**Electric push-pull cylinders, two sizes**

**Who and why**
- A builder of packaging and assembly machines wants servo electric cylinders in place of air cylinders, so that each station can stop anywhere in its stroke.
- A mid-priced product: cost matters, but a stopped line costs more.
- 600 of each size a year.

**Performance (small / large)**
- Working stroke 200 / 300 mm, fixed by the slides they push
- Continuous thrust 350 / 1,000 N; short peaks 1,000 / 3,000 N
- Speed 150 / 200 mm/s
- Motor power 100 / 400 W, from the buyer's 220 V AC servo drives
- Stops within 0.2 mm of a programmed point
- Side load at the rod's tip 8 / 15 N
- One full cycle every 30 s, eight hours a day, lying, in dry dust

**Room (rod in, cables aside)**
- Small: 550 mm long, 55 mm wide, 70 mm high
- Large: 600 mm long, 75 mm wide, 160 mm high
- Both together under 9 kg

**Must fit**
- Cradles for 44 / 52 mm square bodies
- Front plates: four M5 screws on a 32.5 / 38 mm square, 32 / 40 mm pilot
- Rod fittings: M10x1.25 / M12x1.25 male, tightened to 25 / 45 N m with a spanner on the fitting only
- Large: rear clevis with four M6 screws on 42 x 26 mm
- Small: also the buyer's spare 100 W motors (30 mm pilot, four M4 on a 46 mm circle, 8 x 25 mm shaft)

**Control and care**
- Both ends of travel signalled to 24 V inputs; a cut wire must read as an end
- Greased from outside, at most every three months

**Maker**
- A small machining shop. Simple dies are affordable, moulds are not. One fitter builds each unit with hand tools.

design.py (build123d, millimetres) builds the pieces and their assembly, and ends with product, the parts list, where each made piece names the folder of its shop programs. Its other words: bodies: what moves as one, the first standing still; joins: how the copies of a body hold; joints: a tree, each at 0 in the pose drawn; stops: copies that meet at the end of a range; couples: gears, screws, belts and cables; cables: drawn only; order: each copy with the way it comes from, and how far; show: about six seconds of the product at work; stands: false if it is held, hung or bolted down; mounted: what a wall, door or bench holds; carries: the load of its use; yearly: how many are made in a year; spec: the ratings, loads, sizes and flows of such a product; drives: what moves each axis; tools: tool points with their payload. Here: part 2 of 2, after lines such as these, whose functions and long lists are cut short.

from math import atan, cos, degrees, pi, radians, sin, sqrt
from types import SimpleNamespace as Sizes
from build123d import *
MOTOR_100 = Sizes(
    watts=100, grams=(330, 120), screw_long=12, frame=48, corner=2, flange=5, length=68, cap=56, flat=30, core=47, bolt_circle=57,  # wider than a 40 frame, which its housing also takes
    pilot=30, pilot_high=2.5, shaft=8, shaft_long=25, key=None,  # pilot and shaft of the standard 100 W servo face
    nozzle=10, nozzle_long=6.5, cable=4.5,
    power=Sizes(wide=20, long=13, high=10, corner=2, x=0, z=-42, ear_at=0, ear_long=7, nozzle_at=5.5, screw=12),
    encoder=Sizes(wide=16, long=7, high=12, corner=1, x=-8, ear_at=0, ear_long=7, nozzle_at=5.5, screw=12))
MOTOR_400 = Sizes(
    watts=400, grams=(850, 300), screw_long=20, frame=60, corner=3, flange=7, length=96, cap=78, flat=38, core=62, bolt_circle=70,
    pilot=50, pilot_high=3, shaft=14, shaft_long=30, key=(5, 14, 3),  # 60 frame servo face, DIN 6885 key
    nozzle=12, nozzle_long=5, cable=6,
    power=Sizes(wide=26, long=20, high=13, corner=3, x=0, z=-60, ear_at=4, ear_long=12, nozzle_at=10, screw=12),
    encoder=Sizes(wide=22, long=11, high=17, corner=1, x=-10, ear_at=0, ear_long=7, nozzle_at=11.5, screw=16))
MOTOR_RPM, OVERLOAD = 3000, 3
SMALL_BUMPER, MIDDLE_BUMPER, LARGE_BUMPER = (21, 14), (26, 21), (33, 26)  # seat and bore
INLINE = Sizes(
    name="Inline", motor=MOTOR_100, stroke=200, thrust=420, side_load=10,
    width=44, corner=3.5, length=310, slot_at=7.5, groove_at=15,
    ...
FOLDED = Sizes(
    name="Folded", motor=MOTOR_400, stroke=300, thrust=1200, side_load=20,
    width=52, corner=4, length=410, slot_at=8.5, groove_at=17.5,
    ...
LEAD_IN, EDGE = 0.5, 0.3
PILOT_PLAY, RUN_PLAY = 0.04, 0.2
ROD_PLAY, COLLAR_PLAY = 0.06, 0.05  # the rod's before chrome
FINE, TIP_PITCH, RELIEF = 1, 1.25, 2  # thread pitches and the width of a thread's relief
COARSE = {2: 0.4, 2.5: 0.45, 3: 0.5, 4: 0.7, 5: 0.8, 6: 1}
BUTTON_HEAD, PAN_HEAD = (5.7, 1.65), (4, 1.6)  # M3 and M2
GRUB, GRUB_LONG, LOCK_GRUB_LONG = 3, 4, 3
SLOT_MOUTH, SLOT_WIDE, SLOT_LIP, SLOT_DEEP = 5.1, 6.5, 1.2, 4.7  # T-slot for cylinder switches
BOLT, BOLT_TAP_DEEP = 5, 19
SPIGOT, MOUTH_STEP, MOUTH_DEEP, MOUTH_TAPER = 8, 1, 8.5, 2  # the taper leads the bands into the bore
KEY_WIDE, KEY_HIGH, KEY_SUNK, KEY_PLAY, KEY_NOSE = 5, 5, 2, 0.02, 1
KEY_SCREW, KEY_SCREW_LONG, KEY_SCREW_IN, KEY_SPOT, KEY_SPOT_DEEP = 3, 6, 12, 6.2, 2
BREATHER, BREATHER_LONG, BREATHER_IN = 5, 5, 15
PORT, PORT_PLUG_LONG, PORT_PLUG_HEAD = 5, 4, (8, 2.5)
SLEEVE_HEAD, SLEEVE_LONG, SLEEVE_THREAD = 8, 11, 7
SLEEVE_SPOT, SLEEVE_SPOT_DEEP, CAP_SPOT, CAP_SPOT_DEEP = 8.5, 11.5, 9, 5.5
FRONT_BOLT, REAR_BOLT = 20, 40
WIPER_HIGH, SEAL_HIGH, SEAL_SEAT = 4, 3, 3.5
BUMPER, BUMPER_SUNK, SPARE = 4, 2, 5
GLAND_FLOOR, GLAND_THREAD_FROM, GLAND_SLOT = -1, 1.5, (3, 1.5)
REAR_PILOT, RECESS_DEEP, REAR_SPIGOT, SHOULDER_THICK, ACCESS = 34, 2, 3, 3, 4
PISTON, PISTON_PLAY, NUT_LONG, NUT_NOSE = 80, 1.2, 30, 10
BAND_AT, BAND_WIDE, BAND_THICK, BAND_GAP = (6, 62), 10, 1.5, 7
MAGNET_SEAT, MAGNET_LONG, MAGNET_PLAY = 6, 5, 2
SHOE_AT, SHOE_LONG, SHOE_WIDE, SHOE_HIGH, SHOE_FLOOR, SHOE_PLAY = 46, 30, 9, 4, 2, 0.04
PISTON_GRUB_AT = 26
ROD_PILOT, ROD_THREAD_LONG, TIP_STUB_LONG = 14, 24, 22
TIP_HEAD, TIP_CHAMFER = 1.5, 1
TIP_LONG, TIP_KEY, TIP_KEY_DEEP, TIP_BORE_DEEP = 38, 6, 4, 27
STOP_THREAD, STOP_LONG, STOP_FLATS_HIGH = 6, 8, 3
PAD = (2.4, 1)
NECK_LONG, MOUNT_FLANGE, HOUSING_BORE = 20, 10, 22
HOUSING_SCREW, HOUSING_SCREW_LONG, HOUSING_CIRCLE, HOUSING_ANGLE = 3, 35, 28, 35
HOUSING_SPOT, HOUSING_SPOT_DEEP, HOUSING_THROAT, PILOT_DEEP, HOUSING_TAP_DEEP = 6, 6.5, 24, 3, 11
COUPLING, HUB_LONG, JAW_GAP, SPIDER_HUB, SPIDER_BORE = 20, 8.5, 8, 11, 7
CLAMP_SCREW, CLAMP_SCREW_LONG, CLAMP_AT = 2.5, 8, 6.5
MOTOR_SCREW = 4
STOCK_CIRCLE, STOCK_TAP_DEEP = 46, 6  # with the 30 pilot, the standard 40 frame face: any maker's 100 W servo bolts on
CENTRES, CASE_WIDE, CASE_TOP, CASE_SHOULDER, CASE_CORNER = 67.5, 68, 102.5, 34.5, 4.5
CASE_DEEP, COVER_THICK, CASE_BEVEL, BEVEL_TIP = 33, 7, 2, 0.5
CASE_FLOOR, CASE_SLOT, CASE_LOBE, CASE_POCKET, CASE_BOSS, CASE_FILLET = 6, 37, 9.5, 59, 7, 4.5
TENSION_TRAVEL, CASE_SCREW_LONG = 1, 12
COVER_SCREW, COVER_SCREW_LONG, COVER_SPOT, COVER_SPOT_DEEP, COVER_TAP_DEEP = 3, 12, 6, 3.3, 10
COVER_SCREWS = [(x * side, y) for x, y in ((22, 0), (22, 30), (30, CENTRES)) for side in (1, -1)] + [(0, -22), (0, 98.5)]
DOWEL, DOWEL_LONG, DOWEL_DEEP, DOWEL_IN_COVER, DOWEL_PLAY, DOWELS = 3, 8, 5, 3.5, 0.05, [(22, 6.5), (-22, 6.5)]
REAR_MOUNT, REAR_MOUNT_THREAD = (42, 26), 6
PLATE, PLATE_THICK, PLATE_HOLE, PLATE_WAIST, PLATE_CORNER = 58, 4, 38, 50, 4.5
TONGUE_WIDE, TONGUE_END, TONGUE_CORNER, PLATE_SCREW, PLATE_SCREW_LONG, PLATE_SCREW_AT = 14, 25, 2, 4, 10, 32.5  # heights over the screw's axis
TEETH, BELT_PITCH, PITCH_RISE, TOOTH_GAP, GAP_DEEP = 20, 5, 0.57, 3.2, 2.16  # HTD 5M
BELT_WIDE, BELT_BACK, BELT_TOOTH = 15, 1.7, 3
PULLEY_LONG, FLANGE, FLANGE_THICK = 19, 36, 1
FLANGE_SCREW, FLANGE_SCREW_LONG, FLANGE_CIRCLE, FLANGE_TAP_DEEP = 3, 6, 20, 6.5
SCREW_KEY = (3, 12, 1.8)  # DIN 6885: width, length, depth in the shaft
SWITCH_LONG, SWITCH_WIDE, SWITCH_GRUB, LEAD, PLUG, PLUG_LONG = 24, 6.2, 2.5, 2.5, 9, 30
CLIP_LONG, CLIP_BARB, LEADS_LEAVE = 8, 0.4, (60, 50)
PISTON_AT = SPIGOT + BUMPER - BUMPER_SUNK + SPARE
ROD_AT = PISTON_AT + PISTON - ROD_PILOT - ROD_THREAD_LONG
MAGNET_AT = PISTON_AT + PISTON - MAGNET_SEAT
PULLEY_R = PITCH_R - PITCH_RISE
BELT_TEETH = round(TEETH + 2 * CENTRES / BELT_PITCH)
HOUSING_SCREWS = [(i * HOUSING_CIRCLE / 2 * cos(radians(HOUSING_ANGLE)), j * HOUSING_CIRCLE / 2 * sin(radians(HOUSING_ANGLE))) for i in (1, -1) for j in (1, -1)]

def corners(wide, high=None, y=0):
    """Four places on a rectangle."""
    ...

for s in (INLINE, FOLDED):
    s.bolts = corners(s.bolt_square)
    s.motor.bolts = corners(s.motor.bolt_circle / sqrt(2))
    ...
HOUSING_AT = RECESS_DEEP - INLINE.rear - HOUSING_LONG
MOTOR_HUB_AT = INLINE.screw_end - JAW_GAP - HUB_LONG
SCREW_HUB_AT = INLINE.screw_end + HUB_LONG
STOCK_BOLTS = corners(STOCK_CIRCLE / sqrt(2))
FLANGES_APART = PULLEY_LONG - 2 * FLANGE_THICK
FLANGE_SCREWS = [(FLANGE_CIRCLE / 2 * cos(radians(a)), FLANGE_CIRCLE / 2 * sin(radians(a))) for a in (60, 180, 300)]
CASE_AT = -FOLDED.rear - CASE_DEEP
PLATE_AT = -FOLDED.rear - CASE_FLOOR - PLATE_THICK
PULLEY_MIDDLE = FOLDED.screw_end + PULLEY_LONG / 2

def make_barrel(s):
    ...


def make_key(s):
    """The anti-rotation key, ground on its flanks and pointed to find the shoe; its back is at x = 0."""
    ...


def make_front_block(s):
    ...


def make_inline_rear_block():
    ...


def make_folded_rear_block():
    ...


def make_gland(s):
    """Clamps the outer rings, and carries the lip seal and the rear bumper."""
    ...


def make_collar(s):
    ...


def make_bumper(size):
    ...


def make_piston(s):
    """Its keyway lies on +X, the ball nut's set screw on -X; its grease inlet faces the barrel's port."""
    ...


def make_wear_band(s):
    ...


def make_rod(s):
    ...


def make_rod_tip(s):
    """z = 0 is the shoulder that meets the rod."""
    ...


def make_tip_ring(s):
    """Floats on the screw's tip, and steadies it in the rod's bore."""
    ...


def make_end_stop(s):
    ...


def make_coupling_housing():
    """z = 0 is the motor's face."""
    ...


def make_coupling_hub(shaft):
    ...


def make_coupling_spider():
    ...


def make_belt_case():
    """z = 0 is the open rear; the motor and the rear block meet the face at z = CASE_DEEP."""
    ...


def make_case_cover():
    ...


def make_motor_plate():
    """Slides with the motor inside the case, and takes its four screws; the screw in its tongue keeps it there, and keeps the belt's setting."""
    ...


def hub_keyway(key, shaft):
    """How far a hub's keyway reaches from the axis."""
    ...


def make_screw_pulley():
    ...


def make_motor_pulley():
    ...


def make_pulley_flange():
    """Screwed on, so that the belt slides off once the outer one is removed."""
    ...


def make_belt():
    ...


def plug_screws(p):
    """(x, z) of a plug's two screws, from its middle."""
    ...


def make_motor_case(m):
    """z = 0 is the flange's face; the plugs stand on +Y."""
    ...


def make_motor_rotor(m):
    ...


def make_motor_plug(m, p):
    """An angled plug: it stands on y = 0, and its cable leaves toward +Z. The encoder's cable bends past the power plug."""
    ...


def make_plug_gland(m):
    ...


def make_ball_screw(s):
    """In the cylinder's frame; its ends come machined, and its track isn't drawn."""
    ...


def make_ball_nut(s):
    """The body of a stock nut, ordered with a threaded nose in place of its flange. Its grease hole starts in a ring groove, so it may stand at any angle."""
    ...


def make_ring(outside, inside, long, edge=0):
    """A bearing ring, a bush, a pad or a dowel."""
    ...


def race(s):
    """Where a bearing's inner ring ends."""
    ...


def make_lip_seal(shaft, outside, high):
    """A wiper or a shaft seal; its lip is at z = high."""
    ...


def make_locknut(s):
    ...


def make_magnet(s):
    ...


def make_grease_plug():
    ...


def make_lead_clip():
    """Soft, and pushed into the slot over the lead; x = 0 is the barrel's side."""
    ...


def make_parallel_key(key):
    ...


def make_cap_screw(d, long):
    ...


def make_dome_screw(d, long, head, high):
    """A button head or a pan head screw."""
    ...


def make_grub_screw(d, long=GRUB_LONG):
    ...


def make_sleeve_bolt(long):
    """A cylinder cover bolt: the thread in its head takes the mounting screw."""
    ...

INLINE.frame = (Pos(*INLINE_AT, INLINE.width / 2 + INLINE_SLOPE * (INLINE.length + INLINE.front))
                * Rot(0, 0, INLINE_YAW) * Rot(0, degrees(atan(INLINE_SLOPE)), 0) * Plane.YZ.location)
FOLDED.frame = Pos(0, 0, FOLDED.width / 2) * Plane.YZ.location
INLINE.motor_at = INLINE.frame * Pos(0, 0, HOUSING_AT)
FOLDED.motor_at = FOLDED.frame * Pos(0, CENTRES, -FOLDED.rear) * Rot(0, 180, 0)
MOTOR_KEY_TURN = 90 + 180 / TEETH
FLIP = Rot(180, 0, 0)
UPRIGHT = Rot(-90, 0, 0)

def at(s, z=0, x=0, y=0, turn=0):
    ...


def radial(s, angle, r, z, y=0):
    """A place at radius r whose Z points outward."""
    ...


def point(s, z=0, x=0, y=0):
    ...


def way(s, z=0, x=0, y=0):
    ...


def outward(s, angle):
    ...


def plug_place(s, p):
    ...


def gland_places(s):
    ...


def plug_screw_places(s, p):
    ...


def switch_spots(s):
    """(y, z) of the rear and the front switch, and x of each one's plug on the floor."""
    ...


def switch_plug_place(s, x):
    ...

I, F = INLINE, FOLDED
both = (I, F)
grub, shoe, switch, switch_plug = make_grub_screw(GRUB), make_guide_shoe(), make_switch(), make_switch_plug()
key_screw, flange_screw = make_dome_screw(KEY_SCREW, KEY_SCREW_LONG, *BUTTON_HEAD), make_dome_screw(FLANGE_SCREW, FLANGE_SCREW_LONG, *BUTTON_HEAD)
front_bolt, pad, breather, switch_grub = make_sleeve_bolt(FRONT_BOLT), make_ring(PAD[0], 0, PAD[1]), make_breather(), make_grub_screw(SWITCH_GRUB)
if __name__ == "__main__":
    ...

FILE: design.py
    clamp_screw, middle_bumper = make_cap_screw(CLAMP_SCREW, CLAMP_SCREW_LONG), make_bumper(MIDDLE_BUMPER)
    motor_hub, screw_hub = at(I, MOTOR_HUB_AT), at(I, SCREW_HUB_AT) * FLIP
    motor_pulley = at(F, PULLEY_MIDDLE, y=CENTRES, turn=MOTOR_KEY_TURN)

    def copies(piece, places):
        return [place * piece for place in places]

    def bearings(s):
        return [at(s, s.bearing_back + k * s.bearing[2]) for k in (0, 1)]

    def collars(s):
        return [at(s, s.bearing_front), at(s, s.bearing_back - s.collar)][:s.collars]

    def bands(s):
        return [at(s, PISTON_AT + z, turn=s.key_angle) for z in BAND_AT]

    def key_top(key, shaft):
        return shaft / 2 - key[2] + key[0]

    assembly = Compound(children=[
        at(F) * make_barrel(F),  # Folded barrel-1
        at(F, turn=F.key_angle) * Pos(F.key_back, 0, 0) * make_key(F),  # Folded key-1
        at(F, F.length) * make_front_block(F),  # Folded front block-1
        at(F) * make_folded_rear_block(),  # Folded rear block-1
        at(F) * make_gland(F),  # Folded gland-1
        at(F, F.length - SPIGOT + BUMPER_SUNK) * make_ring(F.bush[0], F.rod, F.bush[1], EDGE),  # Folded rod bush-1
        at(F, F.length + F.nose - WIPER_HIGH) * make_lip_seal(F.rod - ROD_PLAY, F.wiper, WIPER_HIGH),  # Folded wiper-1
        at(F, F.bearing_front + SEAL_SEAT) * FLIP * make_lip_seal(F.screw, F.seal, SEAL_HIGH),  # Folded bearing seal-1
        *copies(make_ring(F.bearing[1], race(F) + 0.1, F.bearing[2], EDGE), bearings(F)),  # Folded bearing outer ring
        *copies(make_ring(race(F), F.journal, F.bearing[2]), bearings(F)),  # Folded bearing inner ring
        *copies(make_collar(F), collars(F)),  # Folded collar
        at(F, F.locknut_at, turn=270) * make_locknut(F),  # Folded locknut-1
        at(F, turn=90) * make_ball_screw(F),  # Folded ball screw-1
        at(F, F.ring_at) * make_tip_ring(F),  # Folded tip ring-1
        at(F, F.stop_at) * make_end_stop(F),  # Folded end stop-1
        at(F, PISTON_AT) * make_ball_nut(F),  # Folded ball nut-1
        at(F, PISTON_AT, turn=F.key_angle) * make_piston(F),  # Folded piston-1
        *copies(make_wear_band(F), bands(F)),  # Folded wear band
        at(F, MAGNET_AT, turn=F.key_angle) * make_magnet(F),  # Folded magnet-1
        at(F, ROD_AT) * make_rod(F),  # Folded rod-1
        at(F, ROD_AT + F.rod_long) * make_rod_tip(F),  # Folded rod tip-1
        *copies(make_sleeve_bolt(REAR_BOLT), [at(F, SLEEVE_SPOT_DEEP - F.rear, *p) * FLIP for p in F.bolts]),  # Rear sleeve bolt
        at(F, CASE_AT) * make_belt_case(),  # Belt case-1
        at(F, CASE_AT - COVER_THICK) * make_case_cover(),  # Case cover-1
        *copies(make_ring(DOWEL, 0, DOWEL_LONG, EDGE), [at(F, CASE_AT + DOWEL_DEEP - DOWEL_LONG, *p) for p in DOWELS]),  # Dowel
        at(F, PLATE_AT, y=CENTRES) * make_motor_plate(),  # Motor plate-1
        at(F, PLATE_AT, y=PLATE_SCREW_AT) * FLIP * make_cap_screw(PLATE_SCREW, PLATE_SCREW_LONG),  # Plate screw-1
        *copies(make_cap_screw(BOLT, CASE_SCREW_LONG), [at(F, -F.rear - CASE_FLOOR, *p) * FLIP for p in F.bolts]),  # Case screw
        *copies(make_cap_screw(COVER_SCREW, COVER_SCREW_LONG), [at(F, CASE_AT - COVER_THICK + COVER_SPOT_DEEP, *p) * FLIP for p in COVER_SCREWS]),  # Cover screw
        at(F, PULLEY_MIDDLE, turn=90) * make_screw_pulley(),  # Screw pulley-1
        at(F, PULLEY_MIDDLE, turn=90) * Pos(F.drive_end / 2 - SCREW_KEY[2], 0, 0) * make_parallel_key(SCREW_KEY),  # Screw pulley key-1
        motor_pulley * make_motor_pulley(),  # Motor pulley-1
        motor_pulley * Pos(F.motor.shaft / 2 - F.motor.key[2], 0, 0) * make_parallel_key(F.motor.key),  # Motor pulley key-1
        *copies(make_pulley_flange(), [motor_pulley * turn * Pos(0, 0, FLANGES_APART / 2) for turn in (Rot(), FLIP)]),  # Pulley flange
        *copies(flange_screw, [motor_pulley * turn * Pos(*p, PULLEY_LONG / 2) for turn in (Rot(), FLIP) for p in FLANGE_SCREWS]),  # Flange screw
        at(F, PULLEY_MIDDLE) * make_belt(),  # Belt-1
        F.motor_at * make_motor_case(F.motor),  # Folded motor-1
        F.motor_at * Rot(0, 0, 180 - MOTOR_KEY_TURN) * make_motor_rotor(F.motor),  # Folded motor rotor-1
        plug_place(F, F.motor.power) * make_motor_plug(F.motor, F.motor.power),  # Folded power plug-1
        plug_place(F, F.motor.encoder) * make_motor_plug(F.motor, F.motor.encoder),  # Folded encoder plug-1
        *copies(make_plug_gland(F.motor), gland_places(F)),  # Folded plug gland
        *copies(make_dome_screw(2, F.motor.power.screw, *PAN_HEAD), plug_screw_places(F, F.motor.power)),  # Folded power plug screw
        *copies(make_dome_screw(2, F.motor.encoder.screw, *PAN_HEAD), plug_screw_places(F, F.motor.encoder)),  # Folded encoder plug screw
        *copies(make_cap_screw(MOTOR_SCREW, F.motor.screw_long), [F.motor_at * Pos(*p, -F.motor.flange) * FLIP for p in F.motor.bolts]),  # Folded motor screw

        at(I) * make_barrel(I),  # Inline barrel-1
        at(I, turn=I.key_angle) * Pos(I.key_back, 0, 0) * make_key(I),  # Inline key-1
        at(I, I.length) * make_front_block(I),  # Inline front block-1
        at(I) * make_inline_rear_block(),  # Inline rear block-1
        at(I) * make_gland(I),  # Inline gland-1
        at(I, I.length - SPIGOT + BUMPER_SUNK) * make_ring(I.bush[0], I.rod, I.bush[1], EDGE),  # Inline rod bush-1
        at(I, I.length + I.nose - WIPER_HIGH) * make_lip_seal(I.rod - ROD_PLAY, I.wiper, WIPER_HIGH),  # Inline wiper-1
        at(I, I.bearing_front + SEAL_SEAT) * FLIP * make_lip_seal(I.screw, I.seal, SEAL_HIGH),  # Inline bearing seal-1
        *copies(make_ring(I.bearing[1], race(I) + 0.1, I.bearing[2], EDGE), bearings(I)),  # Inline bearing outer ring
        *copies(make_ring(race(I), I.journal, I.bearing[2]), bearings(I)),  # Inline bearing inner ring
        *copies(make_collar(I), collars(I)),  # Inline collar
        at(I, I.locknut_at, turn=270) * make_locknut(I),  # Inline locknut-1
        at(I) * make_ball_screw(I),  # Inline ball screw-1
        at(I, I.ring_at) * make_tip_ring(I),  # Inline tip ring-1
        at(I, I.stop_at) * make_end_stop(I),  # Inline end stop-1
        at(I, PISTON_AT) * make_ball_nut(I),  # Inline ball nut-1
        at(I, PISTON_AT, turn=I.key_angle) * make_piston(I),  # Inline piston-1
        *copies(make_wear_band(I), bands(I)),  # Inline wear band
        at(I, MAGNET_AT, turn=I.key_angle) * make_magnet(I),  # Inline magnet-1
        at(I, ROD_AT) * make_rod(I),  # Inline rod-1
        at(I, ROD_AT + I.rod_long) * make_rod_tip(I),  # Inline rod tip-1
        *copies(make_cap_screw(BOLT, REAR_BOLT), [at(I, CAP_SPOT_DEEP - I.rear, *p) * FLIP for p in I.bolts]),  # Rear block screw
        at(I, HOUSING_AT) * make_coupling_housing(),  # Coupling housing-1
        *copies(make_cap_screw(HOUSING_SCREW, HOUSING_SCREW_LONG), [at(I, HOUSING_AT + HOUSING_SPOT_DEEP, *p) * FLIP for p in HOUSING_SCREWS]),  # Housing screw
        motor_hub * make_coupling_hub(I.motor.shaft),  # Coupling motor hub-1
        screw_hub * make_coupling_hub(I.drive_end),  # Coupling screw hub-1
        at(I, MOTOR_HUB_AT + HUB_LONG) * make_coupling_spider(),  # Coupling spider-1
        *copies(clamp_screw, [hub * Pos(CLAMP_AT, CLAMP_SCREW, HUB_LONG / 2) * UPRIGHT for hub in (motor_hub, screw_hub)]),  # Clamp screw
        I.motor_at * make_motor_case(I.motor),  # Inline motor-1
        I.motor_at * make_motor_rotor(I.motor),  # Inline motor rotor-1
        plug_place(I, I.motor.power) * make_motor_plug(I.motor, I.motor.power),  # Inline power plug-1
        plug_place(I, I.motor.encoder) * make_motor_plug(I.motor, I.motor.encoder),  # Inline encoder plug-1
        *copies(make_plug_gland(I.motor), gland_places(I)),  # Inline plug gland
        *copies(make_dome_screw(2, I.motor.power.screw, *PAN_HEAD), plug_screw_places(I, I.motor.power)),  # Inline power plug screw
        *copies(make_dome_screw(2, I.motor.encoder.screw, *PAN_HEAD), plug_screw_places(I, I.motor.encoder)),  # Inline encoder plug screw
        *copies(make_cap_screw(MOTOR_SCREW, I.motor.screw_long), [I.motor_at * Pos(*p, -I.motor.flange) * FLIP for p in I.motor.bolts]),  # Inline motor screw

        at(I, SPIGOT - BUMPER_SUNK) * make_bumper(SMALL_BUMPER),  # Small bumper-1
        at(I, I.length - SPIGOT + BUMPER_SUNK - BUMPER) * middle_bumper,  # Middle bumper-1
        at(F, SPIGOT - BUMPER_SUNK) * middle_bumper,  # Middle bumper-2
        at(F, F.length - SPIGOT + BUMPER_SUNK - BUMPER) * make_bumper(LARGE_BUMPER),  # Large bumper-1
        *copies(shoe, [radial(s, s.key_angle, s.key_face - SHOE_FLOOR, PISTON_AT + SHOE_AT) for s in both]),  # Guide shoe
        *copies(front_bolt, [at(s, s.length + s.front - SLEEVE_SPOT_DEEP, *p) for s in both for p in s.bolts]),  # Front sleeve bolt
        *copies(key_screw, [radial(s, s.key_angle, s.width / 2 - KEY_SPOT_DEEP, z) for s in both for z in s.key_holes]),  # Key screw
        *copies(pad, [radial(s, 270, s.journal / 2, s.grub_at) for s in both]),  # Brass pad
        *copies(make_grub_screw(GRUB, LOCK_GRUB_LONG), [radial(s, 270, s.journal / 2 + PAD[1] + LOCK_GRUB_LONG, s.grub_at) for s in both]),  # Locknut grub screw
        *copies(grub, [radial(s, s.key_angle + 180, (s.nut - PILOT_PLAY) / 2 + GRUB_LONG, PISTON_AT + PISTON_GRUB_AT) for s in both]),  # Piston grub screw
        radial(F, 90, key_top(SCREW_KEY, F.drive_end) + GRUB_LONG, PULLEY_MIDDLE) * grub,  # Pulley grub screw-1
        radial(F, MOTOR_KEY_TURN, key_top(F.motor.key, F.motor.shaft) + GRUB_LONG, PULLEY_MIDDLE, CENTRES) * grub,  # Pulley grub screw-2
        *copies(breather, [radial(s, 0, s.width / 2, s.length - BREATHER_IN) for s in both]),  # Breather
        *copies(make_grease_plug(), [radial(s, 0, s.width / 2, s.port_at) for s in both]),  # Grease plug
        *copies(switch, [at(s, z, s.width / 2, y) for s in both for y, z, _ in switch_spots(s)]),  # Limit switch
        *copies(switch_grub, [radial(s, 0, s.width / 2 - SLOT_DEEP + GRUB_LONG, z + SWITCH_LONG / 3, y) for s in both for y, z, _ in switch_spots(s)]),  # Switch grub screw
        *copies(make_lead_clip(), [at(s, z, s.width / 2, y) for s in both for (y, _, _), z in zip(switch_spots(s), LEADS_LEAVE)]),  # Lead clip
        *copies(switch_plug, [switch_plug_place(s, x) for s in both for _, _, x in switch_spots(s)]),  # Switch plug
    ])


# ---------------------------------------------------------------- product
BLACK, SILVER = "black anodised", "aluminium"


def thread(d, pitch, start, end, male=False):
    return {"male": male, "d": d, "pitch": pitch, "from": list(start), "to": list(end)}


def axial(d, pitch, z0, z1, male=False, at=((0, 0),)):
    return [thread(d, pitch, (x, y, z0), (x, y, z1), male) for x, y in at]


def coarse(d, z0, z1, at):
    return axial(d, COARSE[d], z0, z1, at=at)


def across(d, z, r0, r1):
    """A coarse thread along X."""
    return [thread(d, COARSE[d], (r0, 0, z), (r1, 0, z))]


def made(name, material, finish, threads=None, **more):
    return {name: {"folder": name.lower().replace(" ", "_"), "material": material, "finish": finish, **({"threads": threads} if threads else {}), **more}}


def bought(name, what, finish="steel", material="steel", **more):
    return {name: {"bought": what, "finish": finish, "material": material, **more}}


def numbered(name, first, count=1):
    return [f"{name}-{k}" for k in range(first, first + count)]


def sleeve_bolt(name, long):
    return bought(name, f"cylinder cover sleeve bolt M5x{long}, blackened, M5 female head", "blackened steel",
                  threads=axial(BOLT, COARSE[BOLT], 0, -long, True) + axial(BOLT, COARSE[BOLT], SLEEVE_LONG, SLEEVE_LONG - SLEEVE_THREAD))


def cylinder_pieces(s):
    n, m, half = s.name, s.motor, s.width / 2
    motor = f"AC servo motor {m.watts} W 220 V {MOTOR_RPM} rpm, {m.frame} mm frame, pilot {m.pilot}, shaft {m.shaft}x{m.shaft_long}, with 17-bit encoder"
    screw = f"rolled ball screw {s.screw}x{s.lead} C7, its ends and the threaded nose of its nut machined to order, nut with grease groove and hole"
    bearing = "angular contact ball bearing {} {}x{}x{}, sealed, of a matched pair".format(s.bearing_name, *s.bearing)
    housing = coarse(HOUSING_SCREW, RECESS_DEEP - s.rear, RECESS_DEEP - s.rear + HOUSING_TAP_DEEP, HOUSING_SCREWS) if s is INLINE else []
    plug_holes = [thread(2, COARSE[2], (p.x + x, m.frame / 2 + 1, p.z + z), (p.x + x, m.frame / 2 - 5, p.z + z)) for p in m.plugs.values() for x, z in plug_screws(p)]
    pieces = {
        **made(f"{n} barrel", "aluminium 6063-T6", SILVER, coarse(BOLT, 0, BOLT_TAP_DEEP, s.bolts) + coarse(BOLT, s.length, s.length - BOLT_TAP_DEEP, s.bolts)
               + across(BREATHER, s.length - BREATHER_IN, half, s.bore / 2) + across(PORT, s.port_at, half, s.bore / 2)),
        **made(f"{n} key", "steel C45", "steel", [t for z in s.key_holes for t in across(KEY_SCREW, z, 0, -KEY_HIGH)]),
        **made(f"{n} front block", "aluminium 6061-T6", BLACK),
        **made(f"{n} rear block", "aluminium 6061-T6", BLACK, axial(s.gland_thread, FINE, SPIGOT, GLAND_FLOOR + RELIEF) + housing),
        **made(f"{n} gland", "aluminium 6061-T6", SILVER, axial(s.gland_thread, FINE, GLAND_THREAD_FROM, SPIGOT, True)),
        **made(f"{n} collar", "steel C45", "steel"),
        **made(f"{n} piston", "aluminium 6061-T6", SILVER, axial(s.rod_thread, FINE, NUT_LONG, PISTON - ROD_PILOT)
               + across(GRUB, PISTON_GRUB_AT, PISTON_PLAY / 2 - s.bore / 2, -s.nut / 2)),
        **made(f"{n} wear band", "acetal (POM)", "#2a2a2c plastic", flexible=True),
        **made(f"{n} rod", "steel C45", "chrome", axial(s.rod_thread, FINE, 0, ROD_THREAD_LONG - RELIEF, True) + axial(s.tip_stub, FINE, s.rod_long, s.rod_long - TIP_STUB_LONG - RELIEF)),
        **made(f"{n} rod tip", "steel C45", "chrome", axial(s.tip_stub, FINE, -TIP_STUB_LONG, -RELIEF, True) + axial(s.tip_thread, TIP_PITCH, TIP_HEAD, TIP_HEAD - s.tip_deep),
               inside="steel"),
        **made(f"{n} tip ring", "acetal (POM)", "white plastic"),
        **made(f"{n} end stop", "free-cutting steel 11SMnPb30", "blackened steel", coarse(STOP_THREAD, 0, STOP_LONG, [(0, 0)])),
        **bought(f"{n} motor", motor, "#2a2a2c paint", "aluminium", grams=m.grams[0], threads=plug_holes),
        **bought(f"{n} motor rotor", motor, grams=m.grams[1]),
        **bought(f"{n} plug gland", f"cable gland nut M{m.nozzle - 3} of a servo plug", "chrome" if s is INLINE else "#555558 plastic", "brass" if s is INLINE else "PA6",
                 threads=axial(m.nozzle - 3, 0.75, 0, -3.5, True), inside="black rubber"),
        **bought(f"{n} ball screw", screw, threads=axial(s.journal, FINE, s.drive_shoulder, s.locknut_at + s.locknut[2] + 1, True)
                 + axial(STOP_THREAD, COARSE[STOP_THREAD], s.stop_at + RELIEF, s.stop_at + STOP_LONG + 1, True)),
        **bought(f"{n} ball nut", screw, threads=axial(s.rod_thread, FINE, NUT_LONG, NUT_LONG + NUT_NOSE, True)),
        **bought(f"{n} bearing outer ring", bearing),
        **bought(f"{n} bearing inner ring", bearing),
        **bought(f"{n} locknut", f"precision locknut M{s.journal}x{FINE}", "blackened steel",
                 threads=axial(s.journal, FINE, 0, s.locknut[2]) + across(GRUB, s.locknut_body / 2, s.locknut[0] / 2, s.journal / 2)),
        **bought(f"{n} bearing seal", f"shaft seal NBR {s.screw}x{s.seal}x{SEAL_HIGH}", "black rubber", "rubber NBR"),
        **bought(f"{n} rod bush", f"wrapped bronze bush with PTFE lining, ISO 3547, {s.rod}x{s.bush[0]}x{s.bush[1]}", "bronze", "bronze"),
        **bought(f"{n} wiper", f"press-in wiper ring with polyurethane lip, {s.rod}x{s.wiper}x{WIPER_HIGH}", "black rubber", "TPU"),
        **bought(f"{n} magnet", f"bonded ferrite magnet ring, split, {s.bore - MAGNET_PLAY}x{s.magnet_seat}x{MAGNET_LONG}", "#3a2f2a plastic", "ferrite", grams=4 if s is INLINE else 6),
    }
    for (kind, p), rating in zip(m.plugs.items(), ("three phases and earth, 250 V 9 A", "9-pole 5 V")):
        pieces |= bought(f"{n} {kind} plug", f"angled servo {kind} plug, keyed, {rating}, for the {m.frame} frame", "#2a2a2c plastic", "PA6",
                         threads=axial(m.nozzle - 3, 0.75, p.long / 2 + 1, p.long / 2 - 3, at=[(0, p.nozzle_at)]))
        pieces[f"{n} {kind} plug screw"] = {"bought": f"ISO7045 M2x{p.screw}"}
    return pieces


def cylinder(s):
    """Bodies, joins, joints, leads and the order of assembly that both cylinders have."""
    k, n = (0 if s is INLINE else 1), s.name
    one = lambda name, copy=1: f"{n} {name}-{copy}"
    two = lambda name: numbered(f"{n} {name}", 1, 2)
    shared = lambda name, count=1: numbered(name, 1 + k * count, count)
    rod, screw, axis = f"{n.lower()} rod", f"{n.lower()} screw", way(s, 1)
    rear_bumper, front_bumper = (("Small bumper-1", "Middle bumper-1"), ("Middle bumper-2", "Large bumper-1"))[k]
    ahead = lambda travel, *names: {"put": list(names), "from": axis, "travel": travel}
    behind = lambda travel, *names: {"put": list(names), "from": way(s, -1), "travel": travel}
    sideways = lambda angle, travel, *names: {"put": list(names), "from": outward(s, angle), "travel": travel}
    c = Sizes(one=one, ahead=ahead, behind=behind, sideways=sideways)
    collars = numbered(f"{n} collar", 1, s.collars)
    c.turning = [one("ball screw"), *two("bearing inner ring"), *collars, one("locknut"), *shared("Brass pad"), *shared("Locknut grub screw"), one("end stop"),
                 one("tip ring")]  # the ring floats, and need not turn with the screw
    c.sliding = [one("ball nut"), one("piston"), *two("wear band"), one("magnet"), *shared("Guide shoe"), *shared("Piston grub screw"), one("rod"), one("rod tip")]
    c.joins = [[one("rod bush"), one("front block"), "press"], [one("wiper"), one("front block"), "press"], [one("bearing seal"), one("gland"), "press"],
               [rear_bumper, one("gland"), "glue"], [front_bumper, one("front block"), "glue"], [one("magnet"), one("piston"), "glue"],
               *[[band, one("piston"), "snap"] for band in two("wear band")], *[[clip, one("barrel"), "snap"] for clip in shared("Lead clip", 2)],
               [*shared("Guide shoe"), one("piston"), "glue"],  # retaining compound fills its play; the pocket's walls take the load
               # Thread locker holds the threads that turn or shake and have no grub screw; the rod's is of high strength.
               [one("gland"), one("rear block"), "glue"], [one("end stop"), one("ball screw"), "glue"], [one("rod tip"), one("rod"), "glue"],
               [one("rod"), one("piston"), "glue"], [*shared("Breather"), one("barrel"), "glue"]]
    c.joints = [{"name": rod, "type": "slide", "on": "frame", "moves": rod, "at": point(s, s.length), "axis": axis, "range": [-SPARE, s.stroke + SPARE]},
                {"name": screw, "type": "hinge", "on": "frame", "moves": screw, "at": point(s, s.bearing_back + s.bearing[2]), "axis": axis}]
    c.stops = [{"joint": rod, "at": -SPARE, "between": [one("ball nut"), rear_bumper]}, {"joint": rod, "at": s.stroke + SPARE, "between": [one("piston"), front_bumper]}]
    c.couple = {"follows": screw, "drive": rod, "ratio": -360 / s.lead, "between": [one("ball screw"), one("ball nut")], "unit": True}
    c.drive = {"joint": rod, "by": [one("motor"), one("motor rotor")], "rated": s.thrust, "peak": OVERLOAD * s.thrust, "speed": MOTOR_RPM * s.lead / 60, "brake": False}
    c.tool = {"on": one("rod tip"), "at": point(s, s.tip_at), "payload_kg": s.side_load / 10}  # the allowed side load: what the rod pushes has a guide of its own
    c.loads = [*[{"on": [one("rod tip")], "newtons": OVERLOAD * s.thrust, "way": way(s, sign)} for sign in (-1, 1)], {"on": [one("rod tip")], "newtons": s.side_load}]
    c.mate = [one("rod tip"), f"M{s.tip_thread}x{TIP_PITCH}"]
    c.leads = []
    for (y, z, x), leaves in zip(switch_spots(s), LEADS_LEAVE):
        slot, plug = s.width / 2 - SLOT_DEEP / 2, switch_plug_place(s, x)
        through = [point(s, z - SWITCH_LONG / 2, slot, y), point(s, leaves, slot, y), list((plug * Pos(0, 0, PLUG_LONG)).position)]
        c.leads.append({"d": LEAD, "finish": "black rubber", "through": [["frame", p, way(s, -1)] for p in through]})
    c.order = [
        {"put": [one("rear block")], "from": [0, 0, 1], "travel": s.width},
        ahead(45, one("bearing outer ring"), one("bearing inner ring")),
        ahead(45, one("bearing outer ring", 2), one("bearing inner ring", 2)),
        {"group": f"{n} gland", "steps": [{"put": [one("gland")]}, behind(10, one("bearing seal")), ahead(10, rear_bumper)]},
        ahead(30, f"@{n} gland"),
        {"group": f"{n} spindle", "steps": [
            {"put": [one("ball screw"), one("ball nut")]},
            ahead(s.length, one("piston")),
            sideways(s.key_angle + 180, 12, *shared("Piston grub screw")),
            ahead(s.length, one("magnet")),
            {"put": two("wear band"), "in_place": "opened"},
            sideways(s.key_angle, 10, *shared("Guide shoe")),
            ahead(25, one("tip ring")),
            ahead(15, one("end stop")),
            ahead(s.length, one("rod")),
            ahead(TIP_LONG + 5, one("rod tip")),  # tightened against a pin spanner in the rod's vents; its chamfer leads the front block on
            behind(70, collars[0])]},
        ahead(80, f"@{n} spindle"),
        *[behind(40, collar) for collar in collars[1:]],
        behind(40, one("locknut")),
        sideways(270, 30, *shared("Brass pad")),
        sideways(270, 30, *shared("Locknut grub screw")),
        {"group": f"{n} barrel", "steps": [{"put": [one("barrel")]}, {"put": [one("key")], "path": [[-KEY_HIGH * v for v in outward(s, s.key_angle)], way(s, s.length)]},
                                           sideways(s.key_angle, 12, *numbered("Key screw", 1 + k * INLINE.key_screws, s.key_screws)),
                                           sideways(0, 10, *shared("Breather"))]},
        ahead(s.tip_at, f"@{n} barrel"),
        behind(70, *numbered(("Rear block screw", "Rear sleeve bolt")[k], 1, 4)),
        {"group": f"{n} front", "steps": [{"put": [one("front block")]}, behind(35, one("rod bush")), ahead(10, one("wiper")), behind(10, front_bumper)]},
        ahead(60, f"@{n} front"),
        ahead(45, *shared("Front sleeve bolt", 4)),
        sideways(0, 10, *shared("Grease plug")),
    ]
    c.plugs = [
        *[{"group": f"{n} {kind} plug", "steps": [{"put": [one(f"{kind} plug")]}, (ahead, behind)[k](10, one("plug gland", copy))]}
          for kind, copy in (("power", 1), ("encoder", 2))],
        sideways(90, 20, f"@{n} power plug"),
        sideways(90, 20, f"@{n} encoder plug"),
        sideways(90, 20, *two("power plug screw"), *two("encoder plug screw")),
        ahead(s.tip_at, *shared("Limit switch", 2)),
        sideways(0, 10, *shared("Switch grub screw", 2)),
        sideways(0, 10, *shared("Lead clip", 2)),
        sideways(90, 20, *shared("Switch plug", 2)),  # they come moulded onto the switches' leads
    ]
    return c


inline, folded = cylinder(INLINE), cylinder(FOLDED)
JAW_COUPLING = f"jaw coupling D{COUPLING} L{2 * HUB_LONG + JAW_GAP:g}, clamp hubs {INLINE.drive_end} and {MOTOR_100.shaft}"
CLAMP_THREAD = [thread(CLAMP_SCREW, COARSE[CLAMP_SCREW], (CLAMP_AT, -0.5, HUB_LONG / 2), (CLAMP_AT, -6.5, HUB_LONG / 2))]

product = {
    "name": "Servo electric cylinders, inline 44 and folded 52",
    "yearly": 600,
    "pieces": {
        **cylinder_pieces(FOLDED), **cylinder_pieces(INLINE),
        **made("Coupling housing", "aluminium 6061-T6", BLACK, coarse(MOTOR_SCREW, 0, MOUNT_FLANGE, MOTOR_100.bolts) + coarse(MOTOR_SCREW, 0, STOCK_TAP_DEEP, STOCK_BOLTS)),
        **made("Belt case", "aluminium 6061-T6", BLACK, coarse(COVER_SCREW, 0, COVER_TAP_DEEP, COVER_SCREWS)
               + coarse(PLATE_SCREW, CASE_DEEP - CASE_FLOOR, CASE_DEEP, [(0, PLATE_SCREW_AT)])),
        **made("Case cover", "aluminium 6061-T6", BLACK, coarse(REAR_MOUNT_THREAD, 0, COVER_THICK, corners(*REAR_MOUNT))),
        **made("Motor plate", "mild steel S235", "zinc steel", coarse(MOTOR_SCREW, 0, PLATE_THICK, MOTOR_400.bolts)),
        **made("Screw pulley", "aluminium 6061-T6", SILVER, across(GRUB, 0, PULLEY_R - GAP_DEEP, hub_keyway(SCREW_KEY, FOLDED.drive_end))),
        **made("Motor pulley", "aluminium 6061-T6", SILVER, across(GRUB, 0, PULLEY_R - GAP_DEEP, hub_keyway(MOTOR_400.key, MOTOR_400.shaft))
               + [t for side in (1, -1) for t in coarse(FLANGE_SCREW, side * FLANGES_APART / 2, side * (FLANGES_APART / 2 - FLANGE_TAP_DEEP), FLANGE_SCREWS)]),
        **made("Pulley flange", "aluminium 5052-H32", SILVER),
        **made("Guide shoe", "phosphor bronze", "bronze"),
        **made("Small bumper", "rubber NBR", "black rubber"),
        **made("Middle bumper", "rubber NBR", "black rubber"),
        **made("Large bumper", "rubber NBR", "black rubber"),
        **bought("Belt", f"timing belt HTD {BELT_TEETH * BELT_PITCH}-5M-{BELT_WIDE}", "black rubber", "rubber CR"),
        **bought("Coupling motor hub", JAW_COUPLING, SILVER, "aluminium", threads=CLAMP_THREAD),
        **bought("Coupling screw hub", JAW_COUPLING, SILVER, "aluminium", threads=CLAMP_THREAD),
        **bought("Coupling spider", JAW_COUPLING, "#c0281e plastic", "TPU"),
        **bought("Screw pulley key", "parallel key DIN 6885 A {0}x{0}x{1}".format(*SCREW_KEY)),
        **bought("Motor pulley key", "parallel key DIN 6885 A {0}x{0}x{1}".format(*MOTOR_400.key)),
        **bought("Brass pad", "brass pad {}x{} of a precision locknut".format(*PAD), "brass", "brass"),
        **bought("Breather", f"flush sintered bronze breather M{BREATHER}x{BREATHER_LONG}", "bronze", "bronze", threads=axial(BREATHER, COARSE[BREATHER], 0, -BREATHER_LONG, True)),
        **bought("Grease plug", f"blanking plug M{PORT}x{PORT_PLUG_LONG} with captive seal", "zinc steel", threads=axial(PORT, COARSE[PORT], 0, -PORT_PLUG_LONG, True)),
        **bought("Limit switch", "magnetic T-slot cylinder switch, PNP normally closed, 24 V 100 mA, with 3-core lead", "#2a2a2c plastic", "PA6", threads=across(SWITCH_GRUB, SWITCH_LONG / 3, -0.1, 0.4 - SLOT_DEEP)),
        **bought("Lead clip", f"soft cable clip for a {SLOT_MOUTH} mm T-slot and a {LEAD} mm lead", "#2a2a2c plastic", "TPE"),
        **bought("Switch plug", "keyed M8 plug, 3-pole, 24 V, on the switch's lead", "#2a2a2c plastic", "PA6"),
        **sleeve_bolt("Front sleeve bolt", FRONT_BOLT), **sleeve_bolt("Rear sleeve bolt", REAR_BOLT),
        "Rear block screw": {"bought": f"ISO4762 M{BOLT}x{REAR_BOLT}", "finish": "blackened steel"},
        "Dowel": {"bought": f"ISO2338 {DOWEL}x{DOWEL_LONG}"},
        "Case screw": {"bought": f"ISO4762 M{BOLT}x{CASE_SCREW_LONG}", "finish": "blackened steel"},
        "Plate screw": {"bought": f"ISO4762 M{PLATE_SCREW}x{PLATE_SCREW_LONG}", "finish": "blackened steel"},
        "Cover screw": {"bought": f"ISO4762 M{COVER_SCREW}x{COVER_SCREW_LONG}", "finish": "blackened steel"},
        "Housing screw": {"bought": f"ISO4762 M{HOUSING_SCREW}x{HOUSING_SCREW_LONG}", "finish": "blackened steel"},
        "Folded motor screw": {"bought": f"ISO4762 M{MOTOR_SCREW}x{MOTOR_400.screw_long}", "finish": "blackened steel"},
        "Inline motor screw": {"bought": f"ISO4762 M{MOTOR_SCREW}x{MOTOR_100.screw_long}", "finish": "blackened steel"},
        "Clamp screw": {"bought": f"ISO4762 M{CLAMP_SCREW}x{CLAMP_SCREW_LONG}", "finish": "blackened steel"},
        "Key screw": {"bought": f"ISO7380 M{KEY_SCREW}x{KEY_SCREW_LONG}", "finish": "blackened steel"},
        "Flange screw": {"bought": f"ISO7380 M{FLANGE_SCREW}x{FLANGE_SCREW_LONG}", "finish": "zinc steel"},
        "Locknut grub screw": {"bought": f"ISO4026 M{GRUB}x{LOCK_GRUB_LONG}"},
        "Switch grub screw": {"bought": f"ISO4026 M{SWITCH_GRUB}x{GRUB_LONG}"},
        **{f"{use} grub screw": {"bought": f"ISO4026 M{GRUB}x{GRUB_LONG}"} for use in ("Piston", "Pulley")},
    },
    "bodies": {
        "frame": ["Folded barrel-1", "Inline barrel-1"],
        "inline rod": inline.sliding,
        "inline screw": inline.turning + ["Coupling motor hub-1", "Coupling screw hub-1", "Coupling spider-1", "Clamp screw-1", "Clamp screw-2", "Inline motor rotor-1"],
        "folded rod": folded.sliding,
        "folded screw": folded.turning + ["Screw pulley-1", "Screw pulley key-1", "Pulley grub screw-1"],
        "folded rotor": ["Folded motor rotor-1", "Motor pulley-1", "Motor pulley key-1", "Pulley flange-1", "Pulley flange-2", *numbered("Flange screw", 1, 6), "Pulley grub screw-2"],
    },

    # The screws of the keys, the flanges and the pulleys, and the pistons' grub screws, are set with thread locker too
    "joins": inline.joins + folded.joins + [
        ["Coupling motor hub-1", "Inline motor rotor-1", "clamp"], ["Coupling screw hub-1", "Inline ball screw-1", "clamp"]],
    "joints": inline.joints + folded.joints + [
        {"name": "folded rotor", "type": "hinge", "on": "frame", "moves": "folded rotor", "at": point(FOLDED, -FOLDED.rear, y=CENTRES), "axis": way(FOLDED, 1)}],
    "stops": inline.stops + folded.stops,
    "couples": [inline.couple, folded.couple, {"follows": "folded rotor", "drive": "folded screw", "between": ["Motor pulley-1", "Screw pulley-1"], "belt": "Belt-1"}],
    # Thrust is 2 pi x torque x 0.85 / lead: 0.32 N m on 4 mm gives 427 N, and 1.27 N m on 5 mm gives 1357 N before the belt.
    "drives": [inline.drive, folded.drive],
    "tools": [inline.tool, folded.tool],
    "stands": False, "mounted": ["Inline front block-1", "Folded front block-1"],  # each is bolted to a machine by the threads in its front sleeve bolts
    "carries": inline.loads + folded.loads,
    # The servo drives stand in a cabinet; the product ends at its plugs.
    # 220 V AC, three phases and earth from the inline drive, 0.9 A, peak 2.7 A: Inline power plug (9 A) to the 100 W motor.
    # 220 V AC, three phases and earth from the folded drive, 2.8 A, peak 8.4 A: Folded power plug (9 A) to the 400 W motor.
    # 5 V DC, 0.2 A, and the serial line from each drive: its encoder plug to the motor's encoder.
    # 24 V DC, 0.1 A from each drive's I/O: two M8 plugs and 3-core leads to the limit switches, whose outputs go to the travel inhibit inputs.
    # Each drive has its own breaker and limits its motor's current; the earth pole of the power plug earths the motor's frame.
    # The cabinet's stop button opens the safe-torque-off inputs of both drives. The motors have no brakes, and the screws don't lock: the cylinders work lying.
    "cables": inline.leads + folded.leads,
    "order": [
        *folded.order,
        folded.sideways(90, 10, "Screw pulley key-1"),
        folded.behind(25, "Screw pulley-1"),
        folded.sideways(90, 15, "Pulley grub screw-1"),
        folded.behind(45, "Belt case-1"),
        folded.behind(45, *numbered("Case screw", 1, 4)),
        folded.behind(35, "Motor plate-1"),
        folded.behind(35, "Plate screw-1"),
        {"group": "flanged pulley", "steps": [{"put": ["Motor pulley-1"]}, folded.ahead(10, "Pulley flange-1"), folded.ahead(10, *numbered("Flange screw", 1, 3))]},
        {"group": "folded motor", "steps": [{"put": ["Folded motor-1", "Folded motor rotor-1"]}, folded.sideways(MOTOR_KEY_TURN, 10, "Motor pulley key-1"),
                                            folded.behind(25, "@flanged pulley"), folded.sideways(MOTOR_KEY_TURN, 15, "Pulley grub screw-2")]},
        folded.ahead(40, "@folded motor"),
        folded.ahead(120, *numbered("Folded motor screw", 1, 4)),
        folded.behind(25, "Belt-1"),  # with the motor down in its slots; an eccentric key then lifts it to 100 N a span, and the plate's screw and the motor's are tightened
        folded.behind(10, "Pulley flange-2"),
        folded.behind(10, *numbered("Flange screw", 4, 3)),
        folded.behind(15, "Dowel-1", "Dowel-2"),
        folded.behind(15, "Case cover-1"),
        folded.behind(20, *numbered("Cover screw", 1, len(COVER_SCREWS))),
        *folded.plugs,
        *inline.order,
        {"group": "coupling", "steps": [{"put": ["Coupling motor hub-1", "Coupling screw hub-1", "Coupling spider-1"]},
                                        inline.sideways(90, 15, "Clamp screw-1"), inline.sideways(270, 15, "Clamp screw-2")]},
        inline.behind(30, "@coupling"),  # up to the screw's shoulder; that hub is clamped through the hole under the rear block
        inline.behind(30, "Coupling housing-1"),
        inline.behind(45, *numbered("Housing screw", 1, 4)),
        inline.behind(40, "Inline motor-1", "Inline motor rotor-1"),  # the motor's hub is clamped last, through the slot in the housing's neck
        inline.behind(85, *numbered("Inline motor screw", 1, 4)),
        *inline.plugs,
    ],
    "show": [
        {"move": {"inline rod": INLINE.stroke}, "seconds": 1.2},
        {"move": {"folded rod": FOLDED.stroke}, "seconds": 1.5},
        {"move": {"inline rod": INLINE.stroke / 4, "folded rod": FOLDED.stroke / 2}, "seconds": 1},
        {"move": {"inline rod": INLINE.stroke, "folded rod": FOLDED.stroke}, "seconds": 1},
        {"move": {"inline rod": 0, "folded rod": 0}, "seconds": 1.5},
    ],
    "spec": {
        "grams": 7100,
        "volts": 220, "watts": MOTOR_100.watts + MOTOR_400.watts,
        "mates": [inline.mate, folded.mate, ["Coupling housing-1", f"PCD {STOCK_CIRCLE}"]],
    },
}
